City brigades and industrial sites keep asking us for something they can send into tunnels, car parks and warehouses when it's too dangerous for a crew. I want us to build a remote-controlled tracked firefighting robot with a water monitor, about 60 a year. It has to pass a 900 mm doorway with the monitor facing ahead, and ride in a truck bay 2.1 m long and 1.8 m high. Keep it under 700 kg ready to work. It should do at least 3 km/h, get over a 200 mm step and climb a 30 degree ramp. With the monitor off, the deck carries 500 kg of kit, up that ramp too. If it gets stuck, it should pull itself out with 8 kN.

The hose is a Storz 65, 81 mm between lugs, at up to 16 bar. I want 2,400 L/min at 8 bar, aimed 80 degrees to each side and from 10 below level to 75 above, as a straight jet or a 60 degree fog. It mustn't tip over, wherever it points. The operator stays outside, so he needs to see the fire, see through smoke and know the gases. Expect heat, soot, falling water and air that's no good to breathe. It should last a four-hour job, then one person gets it ready again in ten minutes, without tools and without lifting more than 15 kg at a time. Anyone standing near it must be able to stop it.

Aim for a build cost of €90,000, with no more than €20,000 of tooling. We're an ordinary special-vehicle builder: machining, sheet metal, welding, paint, printers and an electronics bench, plus the usual outside suppliers for castings, forgings, mouldings, extrusions, gears, rubber and circuit boards.

The designer's answer:

## What the brief asks of the machine

I budget 570 kg for the robot. With 500 kg on deck that makes 1,070 kg, or 10.5 kN.

- **Ramp, laden:** 10.5 kN × sin 30° plus 5% rolling drag is 5.7 kN. At the track's 126 mm cord radius, that is 358 N m a side.
- **Turning on the spot, laden:** 1,205 mm of track lies on the ground. With grip 0.7, the turning moment is 0.7 × 10.5 kN × 1.205 m / 4 = 2.2 kN m. Over the 600 mm gauge that takes 463 N m a side, or 496 N m with 5% rolling drag, so turning sizes the drives.
- **Jet recoil:** 2 × 0.8 MPa × 1,050 mm² of nozzle gap is 1.7 kN.

## Choices that fix the layout

| Question | Taken | Alternative | Why it loses |
|---|---|---|---|
| Energy | Batteries | Diesel | Needs air that may not be there |
| Front of track | Sprocket raised to 360 mm | Ground-level wheel like the rear idler | Its axle would be at 131 mm, below a 200 mm step |
| Motors | Lengthwise, right-angle gearboxes | End to end across the hull | Two are 598 mm long; the hull has 370 mm inside |
| Jet line | Through both monitor axes | Nozzle beside the riser | 1.7 kN × 128 mm = 218 N m on the pan drive |
| Batteries | Side doors | Under the deck | Monitor and deck must come off to change them |
| Camera | Fixed portal | Lifting mast | The 1.8 m height already lets a fixed head see over the monitor |

## Fitting the doorway

The hull is 400 mm wide, with a 10 mm gap and a 180 mm track on each side: 780 mm in all. The sprocket guards reach 800 mm. The battery box sits above the sloping rear of the tracks, so it can be wider than the hull. Antenna and door knobs bring the width to 817 mm, and the gas detector's soft lanyard to about 837 mm.

## Getting over steps and keeping the tracks on

The raised sprocket gives the track a 48° front ramp up to about 259 mm. Each side has four road wheels in two rocking bogies on sprung arms. The arms let the bogies rise 31 mm at the front and 45 mm at the rear.

A box tube in the middle of each track holds the idler, its screw and its disc springs, all in line with the pull. The track needs 59 mm of slack to clear the sprocket's 24 mm teeth; with the tension screw set, suspension and idler give 40 mm at most.

An open sprocket could draw in a hand. A 5 mm plate covers each one's side and the track's run-ins, to about 80 mm beyond where the teeth leave the track. It hangs from the deck's side rail on a 10 mm brace, 5 mm clear of the track. Pushed in by 3 mm, it rests on the smooth hub cap, far from the teeth.

The 40 mm arm pins have no step where they bend. I estimate 112 MPa in a laden skid turn, still to be tested.

## Holding the jet without tipping

The worst shot is abeam and 15° down. I take the tipping edge 375 mm from the middle, 15 mm inside the track's edge. The recoil gives 1.7 kN × 1.12 m = 1,900 N m, against 570 × 9.81 × 0.375 = 2,100 N m of weight. That is too close.

Keeping to 0.7 of the weight's moment would take about 740 kg, or a machine about 1 m wide. The brief forbids both, but a share of each fits: the hull must grow 80 mm wider, which puts the tipping edge at 415 mm, and the machine must weigh 1,700 × 1.14 / (0.7 × 9.81 × 0.415) = 680 kg. That holds 8 bar abeam and leaves 10 mm a side in the doorway, outside the sprocket guards; whether an operator can steer it through must be tried. Where the 110 kg above my budget would sit, and how drives, roof hatch and cables follow the wider hull, is still to be worked out, once the first machine has been weighed. As drawn, a motorised inlet valve with a pressure sensor allows 8 bar within 45° of straight ahead and 5.5 bar abeam, where the moment falls to 1,310 N m. On a cross slope it allows less. A spring shuts the valve when power fails. But abeam the robot tips from 8 × 2,100 / 1,900 = 8.8 bar, and the hose may bring 16. A second set of pressure, pan and slope sensors must cut the valve's power if the control fails. Their types, places and wiring are still to be worked out, and the valve's closing time is to be tested.

## What each axis needs and gets

| Axis | Needs | Has |
|---|---|---|
| Track, each | 358 N m on the ramp, 496 N m in short turns | 470 rated, 900 peak |
| Monitor pan | 30 kg × 9.81 × 0.15 m × sin 30° = 22 N m on a slope, plus seal drag | 79 N m |
| Elevation | About 10 kg × 9.81 × 0.2 m = 20 N m, plus seal drag | 150 N m |
| Nozzle sleeve | O-ring and water drag, to be measured | 500 N |
| Camera pan and tilt | Nearly balanced pods | 3 N m each |

Each track motor gives 4 kW at 3,000 rpm through 40:1. At 900 N m the drive shaft sees 74 MPa in torsion on the 39.6 mm core left at its keyseat. Two tapered roller bearings carry it in a housing bolted to the hull.

Pan and elevation share one swivel design, which doubles its batch to 120 a year. Water at 16 bar pushes 7.1 kN through its 75 mm seal; the crossed-roller bearing is rated 41 kN static. A single-start worm with a 4.8° lead angle holds the aim without a brake, and a knob turns it by hand. Whether it creeps when the jet shakes it is to be tested.

## Making sixty a year

The tooling limit rules out dies and permanent moulds for the structure. Plate is cut and bent; patterns are kept for the curved waterway, and the tyres need a simple mould.

| Pieces | Material | Process | What it asks of the shape |
|---|---|---|---|
| Plates of hull, battery box, deck, portal, sprocket guards | Aluminium 5052-H32 | Laser; bend, roll or weld as needed | Flat sides, parallel bends |
| Pedestal, bumper frame, idler forks | Steel S355 | Laser or saw, bend where needed, weld | Plate and stock tube |
| Sprockets | Wear steel 450 HB | Laser, tap | Flat 20 mm profile |
| Arms, pivot blocks | Aluminium 7075-T6 | Mill | Bush or pin seats bored in one set-up |
| Pins, axles, drive shafts | 42CrMo4 | Turn | Round, few flats |
| Riser, loop, outlet elbow | Aluminium A356 | Sand cast, machine ends | Flat parting plane, cored bore |
| Swivel housings, camera body | Aluminium 6061-T6 | Mill | Bearing seats reached from outside |
| Feed pipe, inlet tee | Stainless 304 | Saw or turn; pipe TIG-welded | Standard DN80 pipe, G2 1/2 threads |
| Terminal covers | PA12 | Powder print | Separate chamber for each lug |
| Tyres | Natural rubber | Mould | Parted at the middle |

The two hull sides are 15 mm thick and weigh about 41 kg together; 10 mm steel would weigh about 79 kg. The riser's and loop's 108 mm bore keeps the water near 4.4 m/s there. Their 6 mm walls see about 14 MPa at 16 bar.

Tracks, motors, gearboxes, controllers, packs, winch, valves, cameras, gas detector and worm wheels are bought.

## Power, stopping and cables

Six packs of 29.8 V and 46 Ah hold 8.2 kWh and feed a 60 V bus. Each weighs 12.5 kg, slides in between guides and plugs itself in. The controllers sit on a tray against the belly, which takes their heat.

Four stop buttons in one loop cut power to tracks and winch and drop the drive brakes. Two are on the left of the battery box, front and rear. With those alone, nobody on the right or at the nose could count on reaching one, so a third is at the box's right rear and a fourth on the bumper's top tube, 90 mm behind the faces of the rubber blocks. They also stop the monitor and shut the inlet valve. Radio, portal cameras and cooling stay on.

Cables to the deck and its modules leave the hull through sealed roof fittings, and those to the monitor hang in loops for its travel. A tee on the hose side of the inlet valve feeds two track sprays, so they work with the jet off.

## Building and servicing it

Weld and coat the hull. Fit the pivot blocks and the bench-built suspension, then lower the electronics and drives through the roof hatch. Add the shaft housings, idlers and tracks. Battery box, wiring, winch and deck follow, with the sprocket guards already on the deck's frame, then bumper, monitor, portal and gas detector. Monitor, portal and gas detector are held to the deck by ring screws. The main fuse is changed from outside.

## Check against the brief

The model that follows still lacks the wider, heavier hull and the second sensors, and can't be released without them. These verdicts are for it as it stands.

- **Doorway:** met, 817 mm of the 900, or 837 mm with the lanyard.
- **Truck bay:** met, 1,873 mm long with the idlers fully out and 1,566 mm high with the camera tilted, in a bay of 2,100 by 1,800 mm.
- **Mass:** met on estimate, 570 kg under a limit of 700. A sum of the pieces comes nearer 611 kg, so the first machine must be weighed.
- **Speed:** met, 792 mm a turn × 1.25 turns/s = 3.6 km/h, for the 3 asked.
- **Ramp:** torque met, 358 N m a side of the rated 470; grip and balance to be tested, laden and empty, once it's worked out how high the load may stand.
- **200 mm step:** to be tested. The hull sides drop to 82 mm above the ground at the rear and may touch. So may the sprocket guards: their lower edges lie only 24 mm inside the tread's face, and the step can press the track in between sprocket and front wheel. How far track and wheels rise must be worked out first, and both edges redrawn clear of the step.
- **500 kg on deck:** met on the level for a spread load; the posts' side load on the ramp is to be tested. If six posts took it all, 817 N × 22 mm would put about 18 MPa in a 60 mm width of roof, which yields at 65 MPa or more even where welding has softened it.
- **8 kN self-recovery:** the winch gives it for short pulls at peak torque, 400 N m / 0.047 m = 8.5 kN even at the drum flange's edge. The rated 200 N m holds 4.3 kN there. Its seat on the 10 mm roof is to be tested at full pull, and so is how long the motor bears the peak.
- **Hose:** coupling met, a Storz 65 with 81 mm between lugs. The 16 bar rating needs a pressure test.
- **2,400 L/min at 8 bar:** the nozzle gap suits it within 45° of ahead; flow and hose-side pressure loss to be tested. Missed abeam, where 5.5 bar gives about 1,990 L/min.
- **No tipping:** missed. It depends on the valve control alone, which is to be tested; if that fails, the robot tips abeam from 8.8 bar.
- **Aim:** met, 90° each way and −15° to 85°, for 80° and −10° to 75°.
- **Jet and fog:** the sleeve's flare allows 73°; pattern to be tested.
- **Seeing and gases:** zoom and thermal cameras and an eight-gas detector are fitted; performance in smoke to be tested. The operator's console isn't in the model yet, and the radio's reach from outside into a tunnel isn't shown; both must be settled before release.
- **Heat, soot and water:** to be tested.
- **Four hours:** to be tested; the packs allow 2.05 kW on average.
- **Turnround:** 12.5 kg a pack, under the 15, and no tools, as the doors have hand knobs, met; ten minutes to be tested, with a second charged set of packs.
- **Stopping:** four buttons fitted, two on the left, one at the right rear and one at the nose; reach from every side is to be tested. If neither of the last two can be reached from the right front, a fifth must go there.
- **Cost and tooling:** not costed, so neither €90,000 nor €20,000 is shown; bought parts, shop hours, patterns and the tyre mould must be priced before release. Cut plate, the shared swivel, stock drives and sand castings serve both.

Two weak spots remain. Behind the sprocket guards the tracks are open, and a hand can still reach in round the guard's rear edge, so people must keep clear while it drives. A warning doesn't close that hazard: guarding along the open run must be added before release. The guards' room for mud is to be tested. Past 5 mm of track take-up, the fork's slot cuts the idler's 20 mm recoil short, so the slot must be lengthened, with the fork kept clear of the track's horns.

design.py (build123d, millimetres) builds the pieces and their assembly, and ends with product, the parts list, where each made piece names the folder of its shop programs. Its other words: bodies: what moves as one, the first standing still; joins: how the copies of a body hold; joints: a tree, each at 0 in the pose drawn; stops: copies that meet at the end of a range; couples: gears, screws, belts and cables; rolls: how it runs on the floor; springs: their two ends; cables: drawn only; order: each copy with the way it comes from, and how far; show: about six seconds of the product at work; along: threaded on before the wire is fixed; carries: the load of its use; yearly: how many are made in a year; spec: the ratings, loads, sizes and flows of such a product; drives: what moves each axis; tools: tool points with their payload; tolerances: datums, sizes and fits that matter, by piece. Part 1 of 6:

FILE: design.py
"""Tracked firefighting robot: carrier, water monitor, camera portal, gas detector and bumper.

The nose points to -y and the robot's left is +x. Sizes come first, then one function a piece,
then the plan that places every copy in the order of assembly, and last the product's data.
"""
from contextlib import contextmanager
from functools import cache
from math import acos, atan2, cos, degrees, hypot, pi, radians, sin, sqrt, tan

from build123d import *


# ---------------------------------------------------------------- sizes: running gear
GAUGE, TRACK_W, TRACK_PITCH = 600, 180, 72
CARCASS, TREAD, HORN = 16, 20, 20
CORD = 10  # the steel cords lie this far outside the running face
SPROCKET, SPROCKET_R, SPROCKET_TEETH, SPROCKET_T = (-630, 360), 116, 11, 20
TOOTH_H = 24  # right through the carcass: it takes 59 of slack to clear them, and suspension and idler give 40 at most
WHEEL_R, TYRE_T, DISC_W, DISC_GAP, HUB_HALF = 80, 8, 26, 74, 66
WHEEL_Z = CARCASS + TREAD + WHEEL_R
IDLER_R = 95
IDLER = (745, CARCASS + TREAD + IDLER_R)
TENSION, RECOIL = (-45, 25), (-3, 20)  # the idler's travel by its screw, and on its spring
PIVOT_Y = {"front": -125, "rear": 15}
ARM_REACH = {"front": 190, "rear": 275}
ARM_WAY = {"front": -1, "rear": 1}
PIVOT_Z, ARM_DROP, ARM_T = 262, 130, 50
BOGIE_Z = PIVOT_Z - ARM_DROP
BOGIE_HALF, BOGIE_INSIDE, BOGIE_T = 145, 72, 8
AXLE_D, PIN_END_D, BUSH_FLANGE, END_PLAY, AXLE_WASHER_T = 25, 20, 4, 0.2, 6
PIVOT_D, PIVOT_FLOOR, PIVOT_BLOCK_H, PIVOT_FLATS = 40, 20, 64, 36  # the pin bottoms in its block so far from the hull
BOGIE_BUSH, PIVOT_BUSH, DUST_CORD = (AXLE_D, 32, 38, 20), (PIVOT_D, 46, 52, 25), 5  # bore, outside, flange, length; the O-ring round each flange
STOP_R, STOP_D, ARM_STOP_D, ARM_HOLE, ARM_TOP = 48, 25, 28, (48, 22), 34
ARM_SWING, BOGIE_SWING = 9, (-15, 6)  # together they tilt a bogie by 15 each way
SPRING_LEVER, SPRING_SEAT, SPRING_L, POST_FLAT = 100, 55, 63, 9  # the sagging track passes over the posts
SPRING_POST_Z = PIVOT_Z - SPRING_SEAT + SPRING_L + POST_FLAT
FORK, FORK_Y, FORK_FOOT_T, STUB_WALL, LUG_T = (60, 80, 4), (543, 795), 15, 6, 10  # the tube in which the idler slides
SLIDE, SLIDE_Y, STEM_D, STEM_DEPTH, RECOIL_L, PLUNGER_L, PLUNGER_THREAD = (51, 71), (-55, 25), 25, 38, 76, 12, 28
SKID_Y, SKID_T, SKID_RAMP, HORN_ROOM = (478, 770), 12, (52, 38), 9  # the skid keeps the horns so far below the fork
FORK_BOLTS = [(515, 102), (515, 131), (630, 102), (630, 131), (630, 160)]  # all outside the hull's skin

# ---------------------------------------------------------------- sizes: hull and drives
HULL_HALF, SIDE_T, SKIN_T, ROOF_T = 200, 15, 6, 10
HULL_INSIDE = HULL_HALF - SIDE_T
BELLY_Z, ROOF_Z, STEP_Y, STEP_Z, STERN_Y, NOSE_R = 150, 535, 240, 390, 715, 140
ROOF_TOP = ROOF_Z + ROOF_T
NOSE_TOP, NOSE_CORNER, NOSE_END = (-715, ROOF_Z), (-798, 307), (-700, 238)
HATCH_Y, HATCH_OPENING, HATCH_SIZE, GASKET_T = -210, (300, 700), (356, 756), 2
HATCH_SCREWS = [(x, HATCH_Y + 730 * (k / 7 - 0.5)) for x in (-165, 165) for k in range(8)]
HATCH_SCREWS += [(x, HATCH_Y + y) for x in (-55, 55) for y in (-365, 365)]
GLAND_Y, WINCH_CABLE = 205, 12
GLAND_X = {"right lamp": -150, "monitor": -105, "portal": -65, "valve": -25, "winch": 25, "inlet": 65, "gas": 105, "left lamp": 150}
DRIVE_BORE, DRIVE_PCD, SHAFT_D, HUB_PCD, DRIVE_RATIO = 100, 132, 45, 124, 40
DRIVE_LEAD, DRIVE_LEAD_ANGLE = 2, 20  # the bore's lead-in for its O-ring, to ISO 3601-2
DRIVE_FLARE = DRIVE_LEAD * tan(radians(DRIVE_LEAD_ANGLE))
DRIVE_KEY, DRIVE_KEYS_Z = (14, 9, 90), (-80, 132)  # DIN 6885
MOTOR_X, MOTOR_FACE, MOTOR_BOLT, GEARBOX_SCREWS = 105, 130, 66, [(78, -62), (78, 62)]
DUCT_Z, DUCT_SIZE, DUCT_SEAL_T = 470, (110, 50), 8  # cable way from the battery box into the hull

# ---------------------------------------------------------------- sizes: battery box
BOX_HALF, BOX_T, BOX_FRONT, BOX_TOP, FRAME_T = 352, 5, 245, 682, 10
BOX_Y, BOX_FLOOR, BOX_LID = (BOX_FRONT + STERN_Y) / 2, STEP_Z + BOX_T, BOX_TOP - BOX_T
PACK, PACK_PITCH, PACK_START, GUIDE, GUIDE_TAPER = (310, 131, 250), 140, 31.5, (8, 30), (3.5, 20)
PACK_Y = [BOX_Y + k * PACK_PITCH for k in (-1, 0, 1)]
GUIDE_Y = [BOX_Y + k * PACK_PITCH for k in (-1.5, -0.5, 0.5, 1.5)]
GUIDE_SCREW_X, BUS_T, BUS_SCREW_Y, PLUG_Z, PLUG_IN = 280, 12, (PACK_Y[0], PACK_Y[2]), 560, 12
PACK_STOP, PACK_STOP_SCREW = (25, 60, 60), 18
FLOOR_STOPS, LID_STOPS = ([(s * (PACK_START - PACK_STOP[0] / 2), y) for s in (-1, 1) for y in rows] for rows in (PACK_Y, GUIDE_Y[1:3]))
KNOBS = [(BOX_Y + y, z) for y in (-226, 226) for z in (428, 618)]
PAD_T, PAD_FREE, DOOR_T, DOOR_TAB = 3.2, 5, 6, 22
RIB, RIB_L, RIB_Z = 20, 410, (420, 625)  # on the door's inner face
BEARER_Y = (PACK_Y[0], PACK_Y[2])
BOX_SCREWS = [(x * (HULL_HALF - SIDE_T / 2), y) for x in (-1, 1) for y in BEARER_Y]
SIDE_LAMP, SWITCH_AT, SWITCH_EAR, SIDE_LAMP_EAR, BREATHER = (290, 467), (305, 585), 38, 44, (-305, 514)
LAMP_HOLE, SWITCH_HOLE, STUD_APART, STUD_L = 24, 40, 24, 16  # an O-ring lies round each hole
POWER_HOLE, POWER_EAR, POWER_STUDS, LUG, LUG_REACH = 60, 48, [(0, 18), (0, -18)], (22, 4, 14), 38  # a lug's palm, its thickness and its barrel
LUG_SHEET, LUG_COVER_H, LUG_COVER_SCREWS = (-28, 46, 36, 2), 20, [(-20, 0), (20, 0)]  # from, to, half height and thickness of the sheet under the lugs
POWER_UNITS = {"Isolator": ((-SWITCH_AT[0], BOX_FRONT, SWITCH_AT[1]), 0), "Main fuse": ((-130, STERN_Y, SWITCH_AT[1]), 180)}  # place and turn
STOP_BUTTONS = [(SWITCH_AT[0], BOX_FRONT, SWITCH_AT[1]), (SWITCH_AT[0], STERN_Y, 615), (-270, STERN_Y, 540)]

# ---------------------------------------------------------------- sizes: frame, deck, bumper
DECK_Z, DECK_T, DECK_HALF = 710, 8, 377
BAR, BAR_Y, POST_X = (50, 20), (-530, -150, 110), 222
BAR_Z = DECK_Z - DECK_T - BAR[1]
RAIL_X, RAIL_T = 379, 6
FASCIA_Y, FASCIA_Z, FASCIA_T, WING_X, WING_ANGLE = -762, (545, 700), 5, 190, 20
RIM_D, RIM_BEND, RIM_Z = 20, 60, (555, 690)
LAMP_ALONG, LAMP_Z, LAMP_EAR, REFLECTOR_ALONG = 97, 620, 48, 174
FAIRLEAD_Z, FAIRLEAD_EAR = 612, 76
HOOK = Vector(-25, FASCIA_Y - 16, FAIRLEAD_Z)
WINCH, WINCH_FOOT, STRUT_L = (-660, 603), (66, 58), 35
WINCH_LUGS = [(FASCIA_Y + FASCIA_T + STRUT_L - WINCH[0], FAIRLEAD_Z - WINCH[1], k * FAIRLEAD_EAR) for k in (-1, 1)]
BLOCK_X, BLOCK_DEPTH, BLOCK_Z, BLOCK_BOLT_Z = 162, 100, (450, 690), (505, 625)
UPRIGHT, UPRIGHT_Y, CROSS_TUBE, BRACKET_T = (100, 50, 4), -847, (40, 3), 8
EAR_BOLTS = [(y, z) for y in (-795, -763) for z in (482, 517)]
SPRAY_X = 300
NOSE_STOP_X, NOSE_LEAD = 60, (172, 600)  # the stop button on the bumper, and where its lead passes the fascia
GUARD_T, GUARD_BRACE_T, GUARD_BOLTS = 5, 10, [(-670, 678), (-670, 600), (-490, 678)]
MAST, MAST_D, MAST_Z, MAST_BOLT_Z, RADOME_PCD = (-366, 775), 32, (655, 1085), (675, 730), 68
MAST_WALL, MAST_BRACKET_T, MAST_BUSH_D, MAST_BUSH_L = 3, 10, 15, 36

# ---------------------------------------------------------------- sizes: pedestal and monitor
PAN_Y, PEDESTAL_Z, PEDESTAL_T, PEDESTAL_HALF = -160, 899, 5, (125, 195, 115)
PEDESTAL_FOOT = DECK_Z + PEDESTAL_T
PEDESTAL_SCREWS = [(x, PAN_Y + y) for x in (-248, 248) for y in (-100, 100)]
FLANGE_PCD, FLANGE_T, FEED_PLATE_T, FEED_HOLE = 165, 14, 15, 126
PIPE_D, PIPE_WALL, ELBOW_R, PIPE_END = 88.9, 3.2, 114.5, 610  # DN80 pipe and long-radius weld elbow
PIPE_Z = PEDESTAL_Z - PEDESTAL_T - FEED_PLATE_T - ELBOW_R
PIPE_FOOT_Y, PIPE_FOOT_X = 570, 72
VALVE_Y, VALVE_TAIL, SPRAY_TAIL, TAIL_L = PIPE_END + 28, (15, 0, 14), (9, 0, 9), 14
HOSE_THREAD = (75.18, 2.309)  # G2 1/2 to ISO 228
STORZ_LUGS, STORZ_LUG_T = 81, 7  # between the lugs of a Storz 65, and their thickness
WATERWAY, PILOT_D, PILOT_L, JOINT_PCD = 65, 76, 12, 92  # the bolted joints of the waterway
SWIVEL_D, SWIVEL_L, SWIVEL_PCD, SWIVEL_BOLTS = 172, 70, 158, [270 + 43 * k for k in range(-3, 4)]
MODULE, WHEEL_TEETH, WORM_D, WORM_Z, WORM_BOSS, WORM_BOLT = 2.5, 50, 30, 41, 72, 20
WORM_Y, WORM_LEAD = (MODULE * WHEEL_TEETH + WORM_D) / 2, pi * MODULE
LEAD_ANGLE = degrees(atan2(MODULE, WORM_D))
WHEEL_FACE, WHEEL_HUB, BACKLASH, WORM_THREAD = (33, 49), 118, 0.3, 22
PAN_Z, RISER_TOP, RISER_BEND, TUBE_R, TUBE_WALL, PAD_L, CAST_FILLET = 930, 1190, 80, 60, 6, 20, 6
ELEVATION_Y, ELEVATION_Z, ELEVATION, WORM_SLOPE = -325, 1020, 22, 55
RANGES, OVERRUN = {"pan": (-90, 90), "elevation": (-15 - ELEVATION, 85 - ELEVATION)}, 2  # the stops stand so far beyond
ELBOW_SIDE, ELBOW_JET, ELBOW_LEG_R, ELBOW_ROOM_R, SPIDER_T = 58, 85, 54, 45, 10
LOOP_X, LOOP_BEND = ELBOW_SIDE + SWIVEL_L, 70
LOOP_HALF = hypot(PAN_Y - ELEVATION_Y, RISER_TOP - ELEVATION_Z) / 2
LOOP_SLOPE = degrees(atan2(RISER_TOP - ELEVATION_Z, PAN_Y - ELEVATION_Y))
SLEEVE_START, NOZZLE_FACE, SLEEVE_STROKE, SLEEVE_FLAT, RING_AT = 190, 335, 25, 63, (300, 314)
ACTUATOR_SCREWS, ROD_EYE, ROD_HEIGHT, BARREL_FLAT, SIGHT_ANGLE = [(-13, 208), (13, 208)], 160, 92, 53, 55
MONITOR_BOX, MONITOR_BOX_SCREWS = (32, 1215), [(0, -60), (0, 60)]
GRIP_D, GRIP_X, GRIP_Z = 20, (-82, 2), 1312

# ---------------------------------------------------------------- sizes: portal, camera, gas detector
PORTAL_Y, PORTAL_GAP, PORTAL_T, PORTAL_FOOT_T = 465, 60, 5, 5
PORTAL_HALF, PORTAL_SHOULDER, PORTAL_TOP, PORTAL_CROWN = 320, 1070, 1200, 200
PORTAL_BASE = DECK_Z + PORTAL_FOOT_T
PORTAL_FOOT_X, PORTAL_SCREW_Y = 298, (315, 525)
RADIO_SCREWS = [(x, z) for x in (-140, 140) for z in (1025, 1175)]
PLATFORM_Z, PLATFORM_T, PLATFORM_SCREWS = 1238, 4, [(x, y) for x in (-95, 95) for y in (-15, 15)]
DAMPER_L, DAMPER_PCD, DISC_T = 14, 88, 6
FOOT_Z, TILT_Z, BODY_HALF, BODY_WALL, BODY_BELOW = PLATFORM_Z + DAMPER_L + DISC_T, 1445, 43, 9, 80
BODY_SCREWS, COLLAR = [(-57.5, -5), (57.5, -5), (0, 45.5), (-35, -69), (35, -69)], (46, 5)
BODY_DOWELS, HEAD_CONTROLLER_SCREWS = [(-57.5, -40), (57.5, -40)], [(-38, -14), (-38, 10)]
PAN_UNIT_Z, PAN_UNIT_SCREWS, TILT_UNIT_SCREWS = -58, (-38, 38), [(38, -14), (38, 22)]
POD_X, POD_D, POD_FRONT, POD_REAR, BEZEL_PCD, BEZEL_T = 110, 76, 72, 115, 69, 8
CLAMP_TOP, SHIELD_T, SHIELD_SCREW_X, SHAFT_LOCK_X = 52, 2, (76, 120), 58
GAS, GAS_T, GAS_H, GAS_ANTENNA, GAS_SOCKET = (215, -665), 3, 100, (80, -20), (0, 8)  # antennas and socket stand outside the nozzle's sweep
GAS_SCREWS, GAS_RINGS = [(-45, 0), (45, 0)], [(-80, 80), (87, -10)]

# ---------------------------------------------------------------- sizes: electronics tray
TRAY_T, TRAY_PAD_T, TRAY_SCREWS = 8, 1, [(x, y) for x in (-125, 125) for y in (-425, -195, -10, 112)]
TRAY_Z = BELLY_Z + SKIN_T + TRAY_PAD_T + TRAY_T
FUSE_STUDS = {"in": (0, 16), "out": (0, -16)}
UNITS = {  # places on the tray, size, the distance of its two screws from the middle, and its terminals
    "Motor controller": ([(-68, -300), (68, -300)], (120, 170, 55), 95, {name: (22 * k - 44, 68) for k, name in enumerate(("U", "V", "W", "minus", "plus"))}),
    "Converter": ([(-102, -100)], (70, 110, 42), 64, {"plus": (22, 18), "minus": (22, -2), "monitor": (-22, 18), "inlet": (-22, 42), "board": (0, 42), "computer": (22, 42)}),
    "Stop relay": ([(-122, 50)], (30, 70, 45), 44, {"monitor in": (-7, -24), "inlet in": (7, -24), "coil": (0, 0), "monitor": (-7, 24), "inlet": (7, 24)}),
    "Contactor": ([(46, -105)], (60, 60, 72), 39, FUSE_STUDS),
    "Minus bar": ([(-44, -110)], (30, 70, 30), 44, {"drives": (0, -22), "battery": (0, 0), "others": (0, 22)}),
    "Converter fuse": ([(-6, -85)], (22, 60, 40), 39, FUSE_STUDS),
    "Winch fuse": ([(120, -85)], (22, 60, 40), 39, {"in": (0, -16), "out": (0, 16)}),
    "Computer": ([(55, 40)], (90, 110, 44), 64, {name: (18 * k - 36, 38) for k, name in enumerate(("supply", "board", "monitor", "portal", "gas"))}),
}
BOARD_AT, BOARD, BOARD_HOLES, STANDOFF_L = (-58, 35), (90, 110, 1.6), [(x, y) for x in (-40, 40) for y in (-50, 50)], 10
BOARD_PLUGS = {"right brake": (-25, -48), "supply": (-8, -48), "coil": (8, -48), "left brake": (25, -48),
               "drives": (38, -36), "computer": (38, -23), "monitor": (38, -10), "winch": (38, 16), "inlet": (38, 29),
               "right lamps": (-25, 48), "valve": (-8, 48), "stop": (8, 48), "left lamps": (25, 48)}

# ---------------------------------------------------------------- standard parts, materials, finishes
PITCH = {3: 0.5, 4: 0.7, 5: 0.8, 6: 1, 8: 1.25, 10: 1.5, 12: 1.75, 16: 2, 20: 2.5}
CLEARANCE = {3: 3.4, 4: 4.5, 5: 5.5, 6: 6.6, 8: 9, 10: 11, 12: 13.5, 16: 17.5}
CAP_HEAD = {3: 5.5, 4: 7, 5: 8.5, 6: 10, 8: 13, 10: 16, 12: 18}
BUTTON_HEAD = {3: 5.7, 4: 7.6, 5: 9.5, 6: 10.5, 8: 14, 10: 17.5}
HEXAGON = {8: (13, 5.3, 6.8), 10: (16, 6.4, 8.4), 12: (18, 7.5, 10.8), 16: (24, 10, 14.8), 20: (30, 12.5, 18)}  # across flats, head, nut
SCREW_KINDS = {"Cap": "ISO4762", "Button": "ISO7380", "Countersunk": "ISO10642", "Hex": "ISO4017", "Set": "ISO4026"}
BEARINGS = {  # bore, outside, width, outside of the inner ring
    "6205": (25, 52, 15, 33.6), "7301": (12, 37, 12, 21.7), "6805": (25, 37, 7, 28.8), "6804": (20, 32, 7, 23.8),
    "11015": (110, 145, 15, 126.5), "32009": (45, 75, 20, 59),
}
PRESS, K5 = 0.02, 0.01  # interference of an outer ring or a bush in its seat, and of a small inner ring on its shaft
GROOVE_DEPTH = 2.3  # for a still O-ring of 3 mm cord
SEAT = {size: round(bearing[1] - PRESS, 2) for size, bearing in BEARINGS.items()}
PLATE_AL = "aluminium 5052-H32"
BAR_AL, HARD_AL, CAST_AL = "aluminium 6061-T6", "aluminium 7075-T6", "aluminium A356"
STEEL, ALLOY, STAINLESS, EPDM = "structural steel S355", "alloy steel 42CrMo4", "stainless steel 304", "rubber EPDM"  # 42CrMo4 comes quenched and tempered
NBR, FOAM, SEALING_T = "rubber NBR", "foam", 1  # the foam is closed-cell EPDM; the thickness of a sealing washer
RED, DEEP_RED, BLUE, BLACK, WHITE = "#c8141f paint", "#991a22 paint", "#1b3f94 paint", "#17181b paint", "#eef1f5 paint"
DARK, GREY, RUBBER, BRIGHT, ZINC = "#1c1d20 aluminium", "#5d6066 paint", "black rubber", "stainless steel", "zinc steel"
SLEEVED, FLAKE = "#b5383a rubber", "#34363a steel"

X, Y, Z = Vector(1, 0, 0), Vector(0, 1, 0), Vector(0, 0, 1)
ABOVE, BELOW = (Align.CENTER, Align.CENTER, Align.MIN), (Align.CENTER, Align.CENTER, Align.MAX)
SIDES = {"right": -1, "left": 1}


# ================================================================ drawing aids
PIECES = {}


def made(name, material, finish, **more):
    """Lists the piece that the function below builds, as one that the shop makes."""
    PIECES[name] = {"folder": name.lower().replace(" ", "_"), "material": material, "finish": finish, **more}
    return cache


def bought(name, sold_as, finish, grams, **more):
    """Lists the piece that the function below builds, as one that is bought."""
    PIECES[name] = {"bought": sold_as, "finish": finish, "grams": grams, **more}
    return cache


def thread(d, mouth, way, length, male=False, pitch=None):
    """A thread that starts at mouth, on a face that looks along way, and runs inward."""
    start = Vector(mouth)
    return {"male": male, "d": d, "pitch": pitch or PITCH[d], "from": list(start), "to": list(start - way * length)}


def polar(r, angle):
    return r * cos(radians(angle)), r * sin(radians(angle))


def circle_of(count, pcd, start=0):
    return [polar(pcd / 2, start + 360 * k / count) for k in range(count)]


def square_of(a, b):
    return [(x, y) for x in (-a, a) for y in (-b, b)]


def at_z(spots, z):
    return [(x, y, z) for x, y in spots]


def aim(point, way, x_dir=None):
    """The place at point whose z runs along way."""
    return Plane(origin=Vector(point), x_dir=x_dir, z_dir=way).location


def rounded(corners, closed=True):
    """Lines and arcs through corners (x, y) or (x, y, radius)."""
    points, runs = [Vector(c[0], c[1]) for c in corners], []
    for k, corner in enumerate(corners):
        here = points[k]
        if len(corner) == 2:
            runs.append([here])
            continue
        back, on = (points[k - 1] - here).normalized(), (points[(k + 1) % len(points)] - here).normalized()
        half, r = radians(back.get_angle(on)) / 2, corner[2]
        runs.append([here + back * (r / tan(half)), here + (back + on).normalized() * (r / sin(half) - r), here + on * (r / tan(half))])
    edges = []
    for k, run in enumerate(runs):
        if len(run) == 3:
            edges.append(Edge.make_three_point_arc(*run))
        following = runs[(k + 1) % len(runs)][0]
        if (closed or k + 1 < len(runs)) and (following - run[-1]).length > 1e-6:
            edges.append(Edge.make_line(run[-1], following))
    return Wire(edges)


def outline(*corners):
    """A face in XY, looking up, through corners (x, y) or (x, y, radius)."""
    face = Face(rounded(corners))
    return face if face.normal_at().Z > 0 else -face


def symmetric(*corners):
    """The outline whose right half is given."""
    return outline(*corners, *[(-c[0], *c[1:]) for c in reversed(corners)])


def folded(t, *corners):
    """Section of a bent sheet: one face runs through corners (x, y, inside radius), the metal lies to its left."""
    points = [Vector(c[0], c[1]) for c in corners]
    ways = [(b - a).normalized() for a, b in zip(points, points[1:])]
    near, far = [], []
    for corner, here, before, after in zip(corners, points, [ways[0], *ways], [*ways, ways[-1]]):
        other = here + Z.cross(before + after) * (t / (1 + before.dot(after)))
        radii = [[corner[2] + t], [corner[2]]] if len(corner) == 3 else [[], []]
        if before.cross(after).Z < 0:
            radii.reverse()
        near.append((here.X, here.Y, *radii[0]))
        far.append((other.X, other.Y, *radii[1]))
    return outline(*near, *reversed(far))


def turned(*corners, edge=0.5):
    """Half section (r, z) of a round piece, anticlockwise, with its square outside corners broken by edge."""
    points, broken = [Vector(c[0], c[1]) for c in corners], []
    for k, here in enumerate(points):
        back, on = points[k - 1] - here, points[(k + 1) % len(points)] - here
        square = abs(back.dot(on)) < 1e-6 and on.cross(back).Z > 0 and len(corners[k]) == 2
        if edge and square and here.X > 0 and min(back.length, on.length) > 2.4 * edge:
            broken += [tuple(here + way.normalized() * edge)[:2] for way in (back, on)]
        else:
            broken.append(corners[k])
    return Plane.XZ * outline(*broken)


def ring(bore, outside, z0, z1, edge=0):
    return turned((bore / 2, z0), (outside / 2, z0), (outside / 2, z1), (bore / 2, z1), edge=edge)


def wrap(circles):
    """A closed band, anticlockwise, round circles (x, y, r)."""
    normals = []
    for (x0, y0, r0), (x1, y1, r1) in zip(circles, circles[1:] + circles[:1]):
        normals.append(degrees(atan2(y1 - y0, x1 - x0) - acos((r0 - r1) / hypot(x1 - x0, y1 - y0))))
    arcs = []
    for (x, y, r), start, end in zip(circles, normals[-1:] + normals, normals):
        arcs.append([Vector(x, y) + Vector(polar(r, start + f * ((end - start) % 360))) for f in (0, 0.5, 1)])
    return Wire([e for arc, on in zip(arcs, arcs[1:] + arcs[:1]) for e in (Edge.make_three_point_arc(*arc), Edge.make_line(arc[2], on[0]))])


def block(x, y, z, radius=0, along=Axis.Z, mode=Mode.ADD):
    """Adds a block between the limits x, y and z, with the edges along one axis rounded."""
    solid = Solid.make_box(x[1] - x[0], y[1] - y[0], z[1] - z[0], Plane((x[0], y[0], z[0])))
    add(solid.fillet(radius, solid.edges().filter_by(along)) if radius else solid, mode=mode)


def boss(feet, way, d, height):
    """Adds cylinders that stand on feet and rise along way."""
    with Locations(*[aim(p, way) for p in feet]):
        Cylinder(d / 2, height, align=ABOVE)


def drill(mouths, way, d, depth):
    """Holes from mouths inward, on a face that looks along way."""
    with Locations(*[aim(p, way) for p in mouths]):
        Cylinder(d / 2, depth, align=BELOW, mode=Mode.SUBTRACT)


def tap(mouths, way, d, depth):
    """Blind threads, with the core hole running on for the tap's lead."""
    drill(mouths, way, d, depth)
    drill(mouths, way, round(d - PITCH[d], 1), depth + 2 * PITCH[d])


def countersink(mouths, way, d, depth):
    """Clearance holes for ISO 10642 screws."""
    drill(mouths, way, CLEARANCE[d], depth)
    with Locations(*[aim(p, way) for p in mouths]):
        Cone(d / 2, 1.12 * d, 0.62 * d, align=BELOW, mode=Mode.SUBTRACT)


def keyseat(shaft_d, z, key, turn=0):
    """A pocket for a key (width, height, length) to DIN 6885, on the +x side of a shaft along z."""
    with BuildSketch(Rot(0, 0, turn) * Plane.YZ.offset(key_floor(shaft_d, key))) as pocket:
        with Locations((0, z)):
            SlotOverall(key[2], key[0], rotation=90)
    extrude(pocket.sketch, key[1], mode=Mode.SUBTRACT)


def key_floor(shaft_d, key):
    return shaft_d / 2 - round(0.6 * key[1], 1)


def keyway(shaft_d, z, key):
    """The slot for that key through a hub."""
    block((0, key_floor(shaft_d, key) + key[1] + 0.2), (-key[0] / 2, key[0] / 2), z, mode=Mode.SUBTRACT)


# ================================================================ standard parts
@cache
def make_screw(kind, d, length):
    tip = [(0, -length), (d / 2 - 0.08 * d, -length), (d / 2, 0.08 * d - length)]
    with BuildPart() as screw:
        if kind == "Cap":
            top, r = d, CAP_HEAD[d] / 2
            revolve(turned(*tip, (d / 2, 0), (r, 0), (r, 0.9 * d), (r - 0.1 * d, d), (0, d), edge=0), Axis.Z)
        elif kind == "Button":
            top, r = 0.55 * d, BUTTON_HEAD[d] / 2
            revolve(turned(*tip, (d / 2, 0), (r, 0), (r, 0.15 * top), (0.78 * r, 0.65 * top), (0.42 * r, top), (0, top), edge=0), Axis.Z)
        elif kind == "Countersunk":
            top = 0
            revolve(turned(*tip, (d / 2, -0.62 * d), (1.12 * d, 0), (0, 0), edge=0), Axis.Z)
        else:
            top = 0
            revolve(turned(*tip, (d / 2, 0), (0, 0), edge=0), Axis.Z)
        with BuildSketch(Plane.XY.offset(top)):
            RegularPolygon(HEXAGON[d][0] / 2 if kind == "Hex" else d * (0.4 if kind == "Cap" else 0.28), 6, major_radius=False)
        if kind == "Hex":
            extrude(amount=HEXAGON[d][1])
        else:
            extrude(amount=-0.4 * d, mode=Mode.SUBTRACT)
    return screw.part


@cache
def make_nut(d):
    with BuildPart() as nut:
        with BuildSketch():
            RegularPolygon(HEXAGON[d][0] / 2, 6, major_radius=False)
            Circle(d / 2, mode=Mode.SUBTRACT)
        extrude(amount=HEXAGON[d][2])
    return nut.part


@bought("Thin nut", "thin nut ISO 4035 M16, stainless", BRIGHT, 20, threads=[thread(16, (0, 0, 0), -Z, 8)])
def make_thin_nut():
    with BuildPart() as nut:
        with BuildSketch():
            RegularPolygon(HEXAGON[16][0] / 2, 6, major_radius=False)
            Circle(8, mode=Mode.SUBTRACT)
        extrude(amount=8)
    return nut.part


@cache
def make_dome_nut(d):
    with BuildPart() as nut:
        with BuildSketch():
            RegularPolygon(HEXAGON[d][0] / 2, 6, major_radius=False)
        extrude(amount=0.8 * d)
        revolve(turned((0, 0), (0.71 * d, 0), (0.71 * d, 2 * d, 0.7 * d), (0, 2 * d), edge=0), Axis.Z)
        drill([(0, 0, 0)], -Z, d, 1.2 * d)
    return nut.part


@cache
def make_rod(d, length):
    with BuildPart() as rod:
        Cylinder(d / 2, length, align=BELOW)
    return rod.part


@cache
def make_ring(bore, outside, width):
    """A washer, shim, seal, spring or bearing ring."""
    with BuildPart() as part:
        revolve(ring(bore, outside, 0, width), Axis.Z)
    return part.part


def make_bearing_ring(size, inner):
    bore, outside, width, between = BEARINGS[size]
    return make_ring(bore, between, width) if inner else make_ring(between + 0.2, outside, width)


@cache
def make_o_ring(bore, cord):
    with BuildPart() as o_ring:
        Torus((bore + cord) / 2, cord / 2)
    return o_ring.part


@cache
def make_key(width, height, length):
    with BuildPart() as key:
        with BuildSketch(Plane.YZ):
            SlotOverall(length, width, rotation=90)
        extrude(amount=height)
    return key.part


@cache
def make_dowel(d, length):
    with BuildPart() as dowel:
        revolve(ring(0, d + K5, -length, 0, 0.1 * d), Axis.Z)
    return dowel.part


def circlip(groove_d, outside, t):
    with BuildPart() as clip:
        with BuildSketch():
            Circle(outside / 2)
            Circle(groove_d / 2, mode=Mode.SUBTRACT)
            with Locations((0, outside / 2)):
                Rectangle(2.5 * t, groove_d, mode=Mode.SUBTRACT)
        extrude(amount=t)
    return clip.part


@bought("Grease nipple", "grease nipple DIN 71412 A M6, stainless", BRIGHT, 3, threads=[thread(6, (0, 0, 0), Z, 5.5, male=True)])
def make_grease_nipple():
    with BuildPart() as nipple:
        revolve(turned((0, -5.5), (3, -5.5), (3, 3), (2.2, 5), (3.25, 7.5), (2, 10), (0, 10), edge=0), Axis.Z)
        with BuildSketch():
            RegularPolygon(3.5, 6, major_radius=False)
        extrude(amount=3)
    return nipple.part


@bought("Angled nipple", "grease nipple DIN 71412 C M6, 90 degrees, stainless", BRIGHT, 7, threads=[thread(6, (0, 0, 0), Z, 5.5, male=True)])
def make_angled_nipple():
    with BuildPart() as nipple:  # its head looks along x
        boss([(0, 0, 0)], -Z, 6, 5.5)
        block((-4.5, 4.5), (-4.5, 4.5), (0, 16), 1)
        revolve(aim((4.5, 0, 11.5), X) * turned((0, 0), (3, 0), (2.2, 3), (3.25, 5.5), (2, 8), (0, 8), edge=0), Axis((0, 0, 11.5), X))
    return nipple.part


@bought("Ring screw", "eye screw DIN 580 M8, stainless", BRIGHT, 55, threads=[thread(8, (0, 0, 0), Z, 13, male=True)])
def make_ring_screw():
    with BuildPart() as screw:
        revolve(turned((0, -13), (4, -13), (4, 0), (10, 0), (10, 4), (7, 7), (0, 7)), Axis.Z)
        with Locations((0, 0, 18.5)):
            Torus(14, 4, rotation=(90, 0, 0))
    return screw.part


@bought("Star knob", "star knob DIN 6336, 50 mm, with sleeve and stud M8x20", "black plastic", 45, threads=[thread(8, (0, 0, 0), Z, 20, male=True)])
def make_star_knob():
    with BuildPart() as knob:
        revolve(turned((0, -20), (4, -20), (4, 0), (10, 0), (8, 22), (0, 22)), Axis.Z)
        with BuildSketch(Plane.XY.offset(22)):
            Circle(26)
            with PolarLocations(28, 5):
                Circle(13, mode=Mode.SUBTRACT)
        extrude(amount=11)
    return knob.part


def roof_fitting(bore):
    with BuildPart() as fitting:
        revolve(turned((bore / 2, -9), (10, -9), (10, 0), (11, 0), (11, 20), (8, 25), (bore / 2, 25), edge=0), Axis.Z)
        with BuildSketch():
            RegularPolygon(12, 6, major_radius=False)
            Circle(8, mode=Mode.SUBTRACT)
        extrude(amount=5)
    return fitting.part


ROOF_THREAD = [thread(20, (0, 0, 0), Z, 9, male=True, pitch=1.5)]


@bought("Gland", "cable gland M20x1.5 for one cable of 9 to 13, IP68, nickel brass", "nickel", 40, threads=ROOF_THREAD)
def make_gland():
    return roof_fitting(WINCH_CABLE)  # its seal is drawn down on the cable's round sheath


@bought("Roof connector", "keyed bulkhead connector M20x1.5, two poles of 16 A and six for signals, IP68, with plug", "nickel", 55, threads=ROOF_THREAD)
def make_roof_connector():
    return roof_fitting(0)  # modules and deck come off without opening the hull


@bought("Rubber mount", "rubber mount 20 x 14, stud M6x14 and thread M6", RUBBER, 18,
        threads=[thread(6, (0, 0, DAMPER_L + 14), Z, 14, male=True), thread(6, (0, 0, 0), -Z, 7)])
def make_rubber_mount():
    with BuildPart() as mount:
        revolve(turned((3, 0), (10, 0), (10, 3), (8, 7), (10, 11), (10, DAMPER_L), (3, DAMPER_L), (3, DAMPER_L + 14), (0, DAMPER_L + 14), (0, 8), (3, 8), edge=0), Axis.Z)
    return mount.part


def flanged_bush(bore, outside, flange, length):
    r, seat, end = bore / 2 + 0.02, (outside + PRESS) / 2, BUSH_FLANGE - length
    with BuildPart() as bush:
        revolve(turned((r, end), (seat, end), (seat, 0), (flange / 2, 0), (flange / 2, BUSH_FLANGE), (r, BUSH_FLANGE)), Axis.Z)
    return bush.part


@bought("Flanged bush", "flanged bronze bush ISO 4379, 25 x 32 x 20, with grease grooves", "bronze", 65)
def make_flanged_bush():
    return flanged_bush(*BOGIE_BUSH)


@bought("Pivot bush", "flanged bronze bush 40 x 46 x 25, with grease grooves", "bronze", 105)
def make_pivot_bush():
    return flanged_bush(*PIVOT_BUSH)


# ================================================================ hull
def bogie_y(end):
    return PIVOT_Y[end] + ARM_WAY[end] * ARM_REACH[end]


def spring_y(end):
    return PIVOT_Y[end] + ARM_WAY[end] * SPRING_LEVER


def arm_stop_y(end):
    return PIVOT_Y[end] - ARM_WAY[end] * STOP_R


@made("Hull side", PLATE_AL, RED)
def make_hull_side():
    """Drawn in the robot's y and z; it stands 5 proud of the skins for the fillet welds."""
    with BuildPart() as side:
        with BuildSketch():
            add(outline((-812, ROOF_Z, 12), (-812, 465, 20), (-746, 465, 8), (NOSE_CORNER[0] - 6, NOSE_CORNER[1] - 2, NOSE_R + 5),
                        (-576, BELLY_Z - 5, 30), (400, BELLY_Z - 5, 20), (490, 82, 20), (675, 82, 20),
                        (STERN_Y + 7, 215, 20), (STERN_Y + 7, STEP_Z), (STEP_Y + 5, STEP_Z), (STEP_Y + 5, ROOF_Z)))
        extrude(amount=SIDE_T)
        drill(at_z([SPROCKET], SIDE_T), Z, DRIVE_BORE, SIDE_T)
        with Locations(aim((*SPROCKET, SIDE_T), Z), aim((*SPROCKET, 0), -Z)):  # a lead-in on each face, as the plate serves left and right
            Cone(DRIVE_BORE / 2, DRIVE_BORE / 2 + DRIVE_FLARE, DRIVE_LEAD, align=BELOW, mode=Mode.SUBTRACT)
        drill([(SPROCKET[0] + y, SPROCKET[1] + z, SIDE_T) for y, z in circle_of(6, DRIVE_PCD) + GEARBOX_SCREWS], Z, CLEARANCE[10], SIDE_T)
        for end in PIVOT_Y:
            drill(at_z([(PIVOT_Y[end], PIVOT_Z), (spring_y(end), SPRING_POST_Z)], SIDE_T), Z, 24, SIDE_T)
        drill(at_z(EAR_BOLTS, SIDE_T), Z, 12, SIDE_T)
        drill(at_z(FORK_BOLTS, SIDE_T), Z, CLEARANCE[12], SIDE_T)
        tap([(y, STEP_Z, SIDE_T / 2) for y in BEARER_Y], Y, 8, 18)
    return side.part


@made("Nose", PLATE_AL, RED)
def make_nose():
    with BuildPart() as nose:
        extrude(Plane.YZ * folded(SKIN_T, NOSE_TOP, (*NOSE_CORNER, NOSE_R - SKIN_T), NOSE_END), HULL_INSIDE, both=True)
    return nose.part


@made("Belly", PLATE_AL, BLACK)
def make_belly():
    run = (NOSE_END[1] - BELLY_Z) * (NOSE_END[0] - NOSE_CORNER[0]) / (NOSE_CORNER[1] - NOSE_END[1])
    section = folded(SKIN_T, NOSE_END, (NOSE_END[0] + run, BELLY_Z, 9), (560, BELLY_Z, 9), (STERN_Y, 305, 9), (STERN_Y, STEP_Z - SKIN_T))
    with BuildPart() as belly:
        extrude(Plane.YZ * section, HULL_INSIDE, both=True)
        countersink(at_z(TRAY_SCREWS, BELLY_Z), -Z, 6, SKIN_T)
    return belly.part


def duct():
    """The opening through which the battery cables pass, in the plane y = 0."""
    with BuildSketch(Plane.XZ) as opening:
        with Locations((0, DUCT_Z)):
            SlotOverall(*DUCT_SIZE)
    return opening.sketch


@made("Hull step", PLATE_AL, RED)
def make_hull_step():
    with BuildPart() as step:
        extrude(Plane.YZ * folded(SKIN_T, (STERN_Y, STEP_Z), (STEP_Y, STEP_Z, 9), (STEP_Y, ROOF_Z)), HULL_INSIDE, both=True)
        extrude(duct(), STEP_Y + 1, dir=Y, mode=Mode.SUBTRACT)
    return step.part


@made("Roof", PLATE_AL, RED)
def make_roof():
    with BuildPart() as roof:
        with BuildSketch():
            add(symmetric((245, -730, 20), (245, STEP_Y + 4, 10)))
            with Locations((0, HATCH_Y)):
                RectangleRounded(*HATCH_OPENING, 20, mode=Mode.SUBTRACT)
        extrude(amount=ROOF_T)
        drill(at_z(HATCH_SCREWS, ROOF_T), Z, 6, ROOF_T)
        drill([(s * POST_X, y, ROOF_T) for s in (-1, 1) for y in BAR_Y], Z, CLEARANCE[8], ROOF_T)
        drill([(x, GLAND_Y, ROOF_T) for x in GLAND_X.values()], Z, 20, ROOF_T)
        drill([(x, WINCH[0] + y, ROOF_T) for x, y in square_of(*WINCH_FOOT)], Z, 8, ROOF_T)
    return roof.part


@made("Hatch", PLATE_AL, RED)
def make_hatch():
    with BuildPart() as hatch:
        with BuildSketch():
            with Locations((0, HATCH_Y)):
                RectangleRounded(*HATCH_SIZE, 20)
        extrude(amount=SKIN_T)
        drill(at_z(HATCH_SCREWS, SKIN_T), Z, CLEARANCE[6], SKIN_T)
    return hatch.part


@made("Hatch gasket", FOAM, RUBBER)
def make_hatch_gasket():
    t = GASKET_T + 1  # squeezed by a third
    with BuildPart() as gasket:
        with BuildSketch():
            with Locations((0, HATCH_Y)):
                RectangleRounded(*HATCH_SIZE, 20)
                RectangleRounded(*HATCH_OPENING, 20, mode=Mode.SUBTRACT)
        extrude(amount=t)
        drill(at_z(HATCH_SCREWS, t), Z, CLEARANCE[6], t)
    return gasket.part


@made("Duct seal", FOAM, RUBBER)
def make_duct_seal():
    with BuildPart() as seal:  # squeezed to 5 between hull and box
        with BuildSketch():
            SlotOverall(DUCT_SIZE[0] + 30, DUCT_SIZE[1] + 30)
            SlotOverall(*DUCT_SIZE, mode=Mode.SUBTRACT)
        extrude(amount=DUCT_SEAL_T)
    return seal.part


# ================================================================ battery box
def wall_way(at):
    """The way in which the box's wall looks at that place."""
    return Y if at[1] > BOX_Y else -Y


def stop_screws(stops, z):
    """The two screws of each of these pack stops."""
    return [(x, y + k * PACK_STOP_SCREW, z) for x, y in stops for k in (-1, 1)]


@made("Battery tub", PLATE_AL, BLACK)
def make_battery_tub():
    section = folded(BOX_T, (BOX_FRONT, BOX_LID), (BOX_FRONT, STEP_Z, 7), (STERN_Y, STEP_Z, 7), (STERN_Y, BOX_LID))
    with BuildPart() as tub:
        extrude(Plane.YZ * section, BOX_HALF, both=True)
        extrude(duct(), BOX_FRONT + BOX_T + 1, dir=Y, mode=Mode.SUBTRACT)
        drill(at_z(BOX_SCREWS, BOX_FLOOR), Z, CLEARANCE[8], BOX_T)
        drill([(s * GUIDE_SCREW_X, y, STEP_Z) for s in (-1, 1) for y in GUIDE_Y], -Z, CLEARANCE[4], BOX_T)
        countersink([(0, y, STEP_Z) for y in BUS_SCREW_Y] + stop_screws(FLOOR_STOPS, STEP_Z), -Z, 5, BOX_T)
        for s in (-1, 1):
            drill([(s * SIDE_LAMP[0], BOX_FRONT, SIDE_LAMP[1])], -Y, LAMP_HOLE, BOX_T)
            drill([(s * SIDE_LAMP[0] + k * SIDE_LAMP_EAR, BOX_FRONT, SIDE_LAMP[1]) for k in (-1, 1)], -Y, 5, BOX_T)
        for places, hole, ear in ((STOP_BUTTONS, SWITCH_HOLE, SWITCH_EAR), ([at for at, turn in POWER_UNITS.values()], POWER_HOLE, POWER_EAR)):
            for at in places:
                drill([at], wall_way(at), hole, BOX_T)
                drill([Vector(at) + Z * k * ear for k in (-1, 1)], wall_way(at), 5, BOX_T)
        drill([(BREATHER[0], BOX_FRONT, BREATHER[1])], -Y, 12, BOX_T)
    return tub.part


@made("Battery lid", PLATE_AL, BLACK)
def make_battery_lid():
    with BuildPart() as lid:
        block((-BOX_HALF, BOX_HALF), (BOX_FRONT, STERN_Y), (0, BOX_T))
        drill(at_z(BOX_SCREWS, BOX_T), Z, 13, BOX_T)
        drill([(s * GUIDE_SCREW_X, y, BOX_T) for s in (-1, 1) for y in PACK_Y], Z, CLEARANCE[4], BOX_T)
        drill(stop_screws(LID_STOPS, BOX_T), Z, CLEARANCE[5], BOX_T)
    return lid.part


@made("Door frame", PLATE_AL, BLACK)
def make_door_frame():
    with BuildPart() as frame:
        block((BOX_FRONT - 10, STERN_Y + 10), (STEP_Z - 10, BOX_TOP + 8), (0, FRAME_T), 15)
        block((GUIDE_Y[0] - 5, GUIDE_Y[-1] + 5), (BOX_FLOOR, BOX_FLOOR + PACK[2] + 2.5), (0, FRAME_T), 5, mode=Mode.SUBTRACT)
        drill(at_z(KNOBS, FRAME_T), Z, 8, FRAME_T)
    return frame.part


def door_outline():
    """The door is notched at the front for the side rail, and has a grip tab at each end."""
    front, rear, low, high = BOX_FRONT - 12, STERN_Y + 12, STEP_Z - 8, BOX_TOP - 4
    tab = [(0, 470), (DOOR_TAB, 495), (DOOR_TAB, 560), (0, 585)]
    return outline((front, low, 25), (rear, low, 25), *[(rear + out, z, 10) for out, z in tab], (rear, high, 25), (375, high, 8), (375, 655.5, 8),
                   (front, 655.5, 20), *[(front - out, z, 10) for out, z in reversed(tab)])

@made("Battery door", PLATE_AL, RED)
def make_battery_door():
    with BuildPart() as door:
        extrude(door_outline(), DOOR_T)
        drill(at_z(KNOBS, DOOR_T), Z, CLEARANCE[8], DOOR_T)
    return door.part


@made("Door rib", BAR_AL, RED)
def make_door_rib():
    with BuildPart() as rib:  # two hold the door's long edges on the pad: they bow 0.3 of its 1.8 of squeeze under a 1 g jolt of the packs
        Box(RIB_L, RIB, RIB, align=ABOVE)
    return rib.part


@made("Door pad", FOAM, RUBBER)
def make_door_pad():
    with BuildPart() as pad:  # it seals the door and presses on the packs
        extrude(door_outline(), PAD_FREE)
        drill(at_z(KNOBS, PAD_FREE), Z, CLEARANCE[8], PAD_FREE)
        for z in RIB_Z:
            block((BOX_Y - RIB_L / 2 - 5, BOX_Y + RIB_L / 2 + 5), (z - RIB / 2 - 6, z + RIB / 2 + 6), (0, PAD_FREE), 5, mode=Mode.SUBTRACT)
    return pad.part


@made("Deck bearer", BAR_AL, BLACK)
def make_deck_bearer():
    with BuildPart() as bearer:  # the key for the box's own screws goes down through the same holes
        Box(2 * HULL_HALF + 50, *BAR, align=ABOVE)
        drill([(x, 0, BAR[1]) for x, y in BOX_SCREWS if y == BEARER_Y[0]], Z, 10, BAR[1])
    return bearer.part


@made("Pack guide", BAR_AL, "aluminium")
def make_pack_guide():
    end, half, (lead, run) = BOX_HALF - 12, GUIDE[0] / 2, GUIDE_TAPER
    with BuildPart() as guide:  # its pointed ends lead a pack in
        extrude(symmetric((end - run, -half), (end, lead - half), (end, half - lead), (end - run, half)), GUIDE[1])
        tap([(s * GUIDE_SCREW_X, 0, 0) for s in (-1, 1)], -Z, 4, 10)
    return guide.part


@made("Pack stop", BAR_AL, "aluminium")
def make_pack_stop():
    with BuildPart() as stop:  # the packs bottom on these, and pairs of them on floor and lid hold the bus plate between them
        Box(*PACK_STOP, align=ABOVE)
        tap(stop_screws([(0, 0)], 0), -Z, 5, 14)
    return stop.part


@made("Bus plate", "acetal (POM)", "white plastic")
def make_bus_plate():
    """Carries the packs' connectors in the middle of the box; drawn in the robot's y and z."""
    with BuildPart() as plate:
        block((GUIDE_Y[0] + 15, GUIDE_Y[-1] - 15), (BOX_FLOOR, BOX_FLOOR + PACK[2] - 2), (0, BUS_T))
        for y in GUIDE_Y[1:3]:
            block((y - 7, y + 7), (BOX_FLOOR, BOX_FLOOR + GUIDE[1] + 1), (0, BUS_T), mode=Mode.SUBTRACT)
        for y in PACK_Y:
            block((y - 25.5, y + 25.5), (PLUG_Z - 18.5, PLUG_Z + 18.5), (0, BUS_T), mode=Mode.SUBTRACT)
            drill([(y + k * 38, PLUG_Z, BUS_T) for k in (-1, 1)], Z, 5, BUS_T)
        tap([(y, BOX_FLOOR, BUS_T / 2) for y in BUS_SCREW_Y], -Y, 5, 14)
    return plate.part


@bought("Pack connector", "blind-mate battery connector, two-sided, 150 A", "grey plastic", 160)
def make_pack_connector():
    with BuildPart() as plug:
        block((-25, 25), (-18, 18), (-PACK_START - PLUG_IN, PACK_START + PLUG_IN), 4)
        block((-46, 46), (-18, 18), (BUS_T / 2, BUS_T / 2 + 4), 6)
        drill([(k * 38, 0, BUS_T / 2 + 4) for k in (-1, 1)], Z, CLEARANCE[5], 4)
    return plug.part


@bought("Battery pack", "lithium-ion battery pack 29.8 V 46 Ah with protection board, thermistor and fuse", GREY, 12500)
def make_battery_pack():
    """Its handle points along +x; the channel underneath clears the box's screws."""
    end, reach = PACK_START + PACK[0], BOX_HALF + FRAME_T
    with BuildPart() as pack:
        block((PACK_START, end), (-PACK[1] / 2, PACK[1] / 2), (0, PACK[2]), 6, Axis.X)
        block((end, reach), (-10, 10), (60, 200), 5, Axis.X)
        block((end, reach - 7), (-10, 10), (75, 185), mode=Mode.SUBTRACT)
        block((PACK_START, end), (-12, 12), (0, 7), mode=Mode.SUBTRACT)
        block((PACK_START, PACK_START + PLUG_IN + 2), (-25.3, 25.3), (PLUG_Z - BOX_FLOOR - 18.3, PLUG_Z - BOX_FLOOR + 18.3), mode=Mode.SUBTRACT)
    return pack.part


def wall_seal(hole):
    """The groove for an O-ring in the back of a unit, round a hole in the wall."""
    revolve(ring(hole + 3, hole + 12, 0, GROOVE_DEPTH), Axis.Z, mode=Mode.SUBTRACT)


def switch_box(hole, ear):
    """The sealed housing of a switch, over a hole in a wall that looks along z."""
    half = hole / 2 + 8
    block((-half, half), (-half, half), (0, 40), 6)
    block((-12, 12), (-ear - 7, ear + 7), (0, 4), 5)
    drill([(0, k * ear, 4) for k in (-1, 1)], Z, CLEARANCE[5], 4)
    wall_seal(hole)


TERMINAL_Z, POWER_STUD_L = -BOX_T - LUG_SHEET[3], 16.5  # the lugs lie on the end of the insulating collar, flush with the shield
POWER_THREADS = [thread(10, (*p, TERMINAL_Z), Z, POWER_STUD_L, male=True) for p in POWER_STUDS] + [thread(4, (*p, TERMINAL_Z), -Z, 12) for p in LUG_COVER_SCREWS]


def power_box():
    """The same for the 60 V bus: its moulded collar fills the wall's hole, and carries two studs M10."""
    switch_box(POWER_HOLE, POWER_EAR)
    boss([(0, 0, 0)], -Z, POWER_HOLE - 0.5, -TERMINAL_Z)
    boss(at_z(POWER_STUDS, TERMINAL_Z), -Z, 10, POWER_STUD_L)
    drill(at_z(LUG_COVER_SCREWS, TERMINAL_Z), -Z, 4, 13)


@bought("Isolator", "battery isolator switch 80 V 400 A with insulating collar, IP67", "black plastic", 460, threads=POWER_THREADS)
def make_isolator():
    with BuildPart() as isolator:
        power_box()
    return isolator.part


@bought("Isolator handle", PIECES["Isolator"]["bought"], "#8f1a1e plastic", 20)
def make_isolator_handle():
    with BuildPart() as handle:
        boss([(0, 0, 40)], Z, 30, 6)
        block((-6, 6), (-20, 20), (46, 62), 4)
    return handle.part


@bought("Stop button", "emergency stop button, two channels, 24 V 10 A, IP67", "#c8141f plastic", 150)
def make_stop_button():
    with BuildPart() as button:
        switch_box(SWITCH_HOLE, SWITCH_EAR)
        boss(at_z(circle_of(2, STUD_APART, 45), 0), -Z, 10, STUD_L)
        revolve(turned((0, 40), (10, 40), (10, 50), (20, 50), (20, 60, 7), (0, 60)), Axis.Z)
    return button.part


@bought("Nose stop button", "emergency stop button in closed housing, two channels, 24 V 10 A, with cable, IP67", "#c8141f plastic", 200)
def make_nose_stop_button():
    with BuildPart() as button:
        block((-28, 28), (-28, 28), (0, 40), 6)
        block((-SWITCH_EAR - 7, SWITCH_EAR + 7), (-12, 12), (0, 4), 5)
        drill([(k * SWITCH_EAR, 0, 4) for k in (-1, 1)], Z, CLEARANCE[5], 4)
        revolve(turned((0, 40), (10, 40), (10, 50), (20, 50), (20, 60, 7), (0, 60)), Axis.Z)
    return button.part


@bought("Main fuse", "fuse 80 V 300 A in bulkhead holder with insulating collar and screw cap, IP67", "black plastic", 380, threads=POWER_THREADS)
def make_main_fuse():
    with BuildPart() as holder:  # changed from outside
        power_box()
        revolve(ring(0, 50, 40, 54, 2), Axis.Z)
    return holder.part


@bought("Cable lug", "crimp cable lug 50 mm2 for M10, tinned copper", "tin", 32, material="copper")
def make_cable_lug():
    """Its barrel points along x."""
    palm, t, barrel = LUG
    with BuildPart() as lug:
        block((-palm / 2, 18), (-palm / 2, palm / 2), (0, t), 4)
        boss([(15, 0, barrel / 2)], X, barrel - 0.5, LUG_REACH - 15)
        drill([(0, 0, t)], Z, 10.5, t)
    return lug.part


@made("Terminal shield", "PC V0", "black plastic")
def make_terminal_shield():
    start, end, half, t = LUG_SHEET
    with BuildPart() as shield:  # lies round the collar, between the lugs and the wall
        block((start - 8, end), (-half, half), (0, t), 6)
        drill([Z * t], Z, POWER_HOLE, t)
    return shield.part


@made("Terminal cover", "PA12", "#c8141f plastic")  # in its flame-retardant grade
def make_terminal_cover():
    """Each lug has a chamber of its own, which its cable shuts."""
    start, end, half, t = LUG_SHEET
    palm, barrel = LUG[0], LUG[2]
    with BuildPart() as cover:
        block((start, end), (-half, half), (0, LUG_COVER_H), 6)
        for x, y in POWER_STUDS:
            block((start + 3, end - 3), (y - palm / 2 - 1, y + palm / 2 + 4) if y > 0 else (y - palm / 2 - 4, y + palm / 2 + 1), (0, LUG_COVER_H - 2.5), 3, mode=Mode.SUBTRACT)
            block((end - 3, end), (y - barrel / 2, y + barrel / 2), (-barrel, barrel), barrel / 2 - 1, Axis.X, Mode.SUBTRACT)
        countersink(at_z(LUG_COVER_SCREWS, LUG_COVER_H), Z, 4, LUG_COVER_H)
    return cover.part


@bought("Breather", "pressure-balance vent M12x1.5 with membrane, IP68", "nickel", 12, threads=[thread(12, (0, 0, 0), Z, 8, male=True, pitch=1.5)])
def make_breather():
    with BuildPart() as vent:
        revolve(turned((3, -8), (6, -8), (6, 0), (8.5, 0), (8.5, 9, 3), (0, 9), (0, 4), (3, 4)), Axis.Z)
    return vent.part


@bought("Side lamp", "LED work lamp 24 V 10 W, two lenses, IP68", "black paint", 210)
def make_side_lamp():
    with BuildPart() as lamp:
        block((-37, 37), (-20, 20), (0, 36), 5)
        block((-SIDE_LAMP_EAR - 7, SIDE_LAMP_EAR + 7), (-9, 9), (0, 4), 5)
        drill([(k * SIDE_LAMP_EAR, 0, 4) for k in (-1, 1)], Z, CLEARANCE[5], 4)
        wall_seal(LAMP_HOLE)
    return lamp.part


def lamp_lens(d):
    with BuildPart() as lens:
        revolve(turned((0, 0), (d / 2, 0), (d / 2, 3), (0.35 * d, 5), (0, 6), edge=0), Axis.Z)
    return lens.part


@bought("Side lamp lens", PIECES["Side lamp"]["bought"], "#e9f0f2 plastic", 4)
def make_side_lamp_lens():
    return lamp_lens(31)


# ================================================================ frame, deck and fascia
def wing(s, along, z, out=0):
    """The place on the fascia's swept wing, on side s, whose z looks out of it."""
    x, y = polar(along, WING_ANGLE)
    normal = Vector(s * sin(radians(WING_ANGLE)), -cos(radians(WING_ANGLE)), 0)
    return aim(Vector(s * (WING_X + x), FASCIA_Y + y, z) + normal * out, normal, Z.cross(normal))


@made("Fascia", PLATE_AL, BLACK)
def make_fascia():
    tip, bend = FASCIA_Y + (RAIL_X - WING_X) * tan(radians(WING_ANGLE)), RIM_BEND - RIM_D / 2 - FASCIA_T
    section = folded(FASCIA_T, (-RAIL_X, tip), (-WING_X, FASCIA_Y, bend), (WING_X, FASCIA_Y, bend), (RAIL_X, tip))
    with BuildPart() as fascia:
        extrude(Plane.XY.offset(FASCIA_Z[0]) * section, FASCIA_Z[1] - FASCIA_Z[0])
        block((-58, 58), (FASCIA_Y, FASCIA_Y + FASCIA_T), (FAIRLEAD_Z - 20, FAIRLEAD_Z + 20), 10, Axis.Y, Mode.SUBTRACT)
        drill([(k * FAIRLEAD_EAR, FASCIA_Y, FAIRLEAD_Z) for k in (-1, 1)], -Y, CLEARANCE[8], FASCIA_T)
        drill([(NOSE_LEAD[0], FASCIA_Y, NOSE_LEAD[1])], -Y, 10.5, FASCIA_T)
        for s in (-1, 1):
            with BuildSketch(Plane(wing(s, LAMP_ALONG, LAMP_Z))):
                RectangleRounded(80, 80, 8)
                with Locations((-LAMP_EAR, 0), (LAMP_EAR, 0)):
                    Circle(2.5)
            extrude(amount=-FASCIA_T, mode=Mode.SUBTRACT)
    return fascia.part


def rim_line():
    """Corners of the rim tube's centre line, which lies on the fascia."""
    corner = (WING_X + RIM_D / 2 * tan(radians(WING_ANGLE / 2)), FASCIA_Y - RIM_D / 2)
    x, y = polar(192, WING_ANGLE)
    return [(-corner[0] - x, corner[1] + y), (-corner[0], corner[1], RIM_BEND), (*corner, RIM_BEND), (corner[0] + x, corner[1] + y)]


@made("Fascia rim", PLATE_AL, BLACK)
def make_fascia_rim():
    line = rounded(rim_line(), closed=False)
    with BuildPart() as rim:
        with BuildSketch(Plane(line @ 0, z_dir=line % 0)):
            Circle(RIM_D / 2)
            Circle(RIM_D / 2 - 2, mode=Mode.SUBTRACT)
        sweep(path=line)
    return rim.part
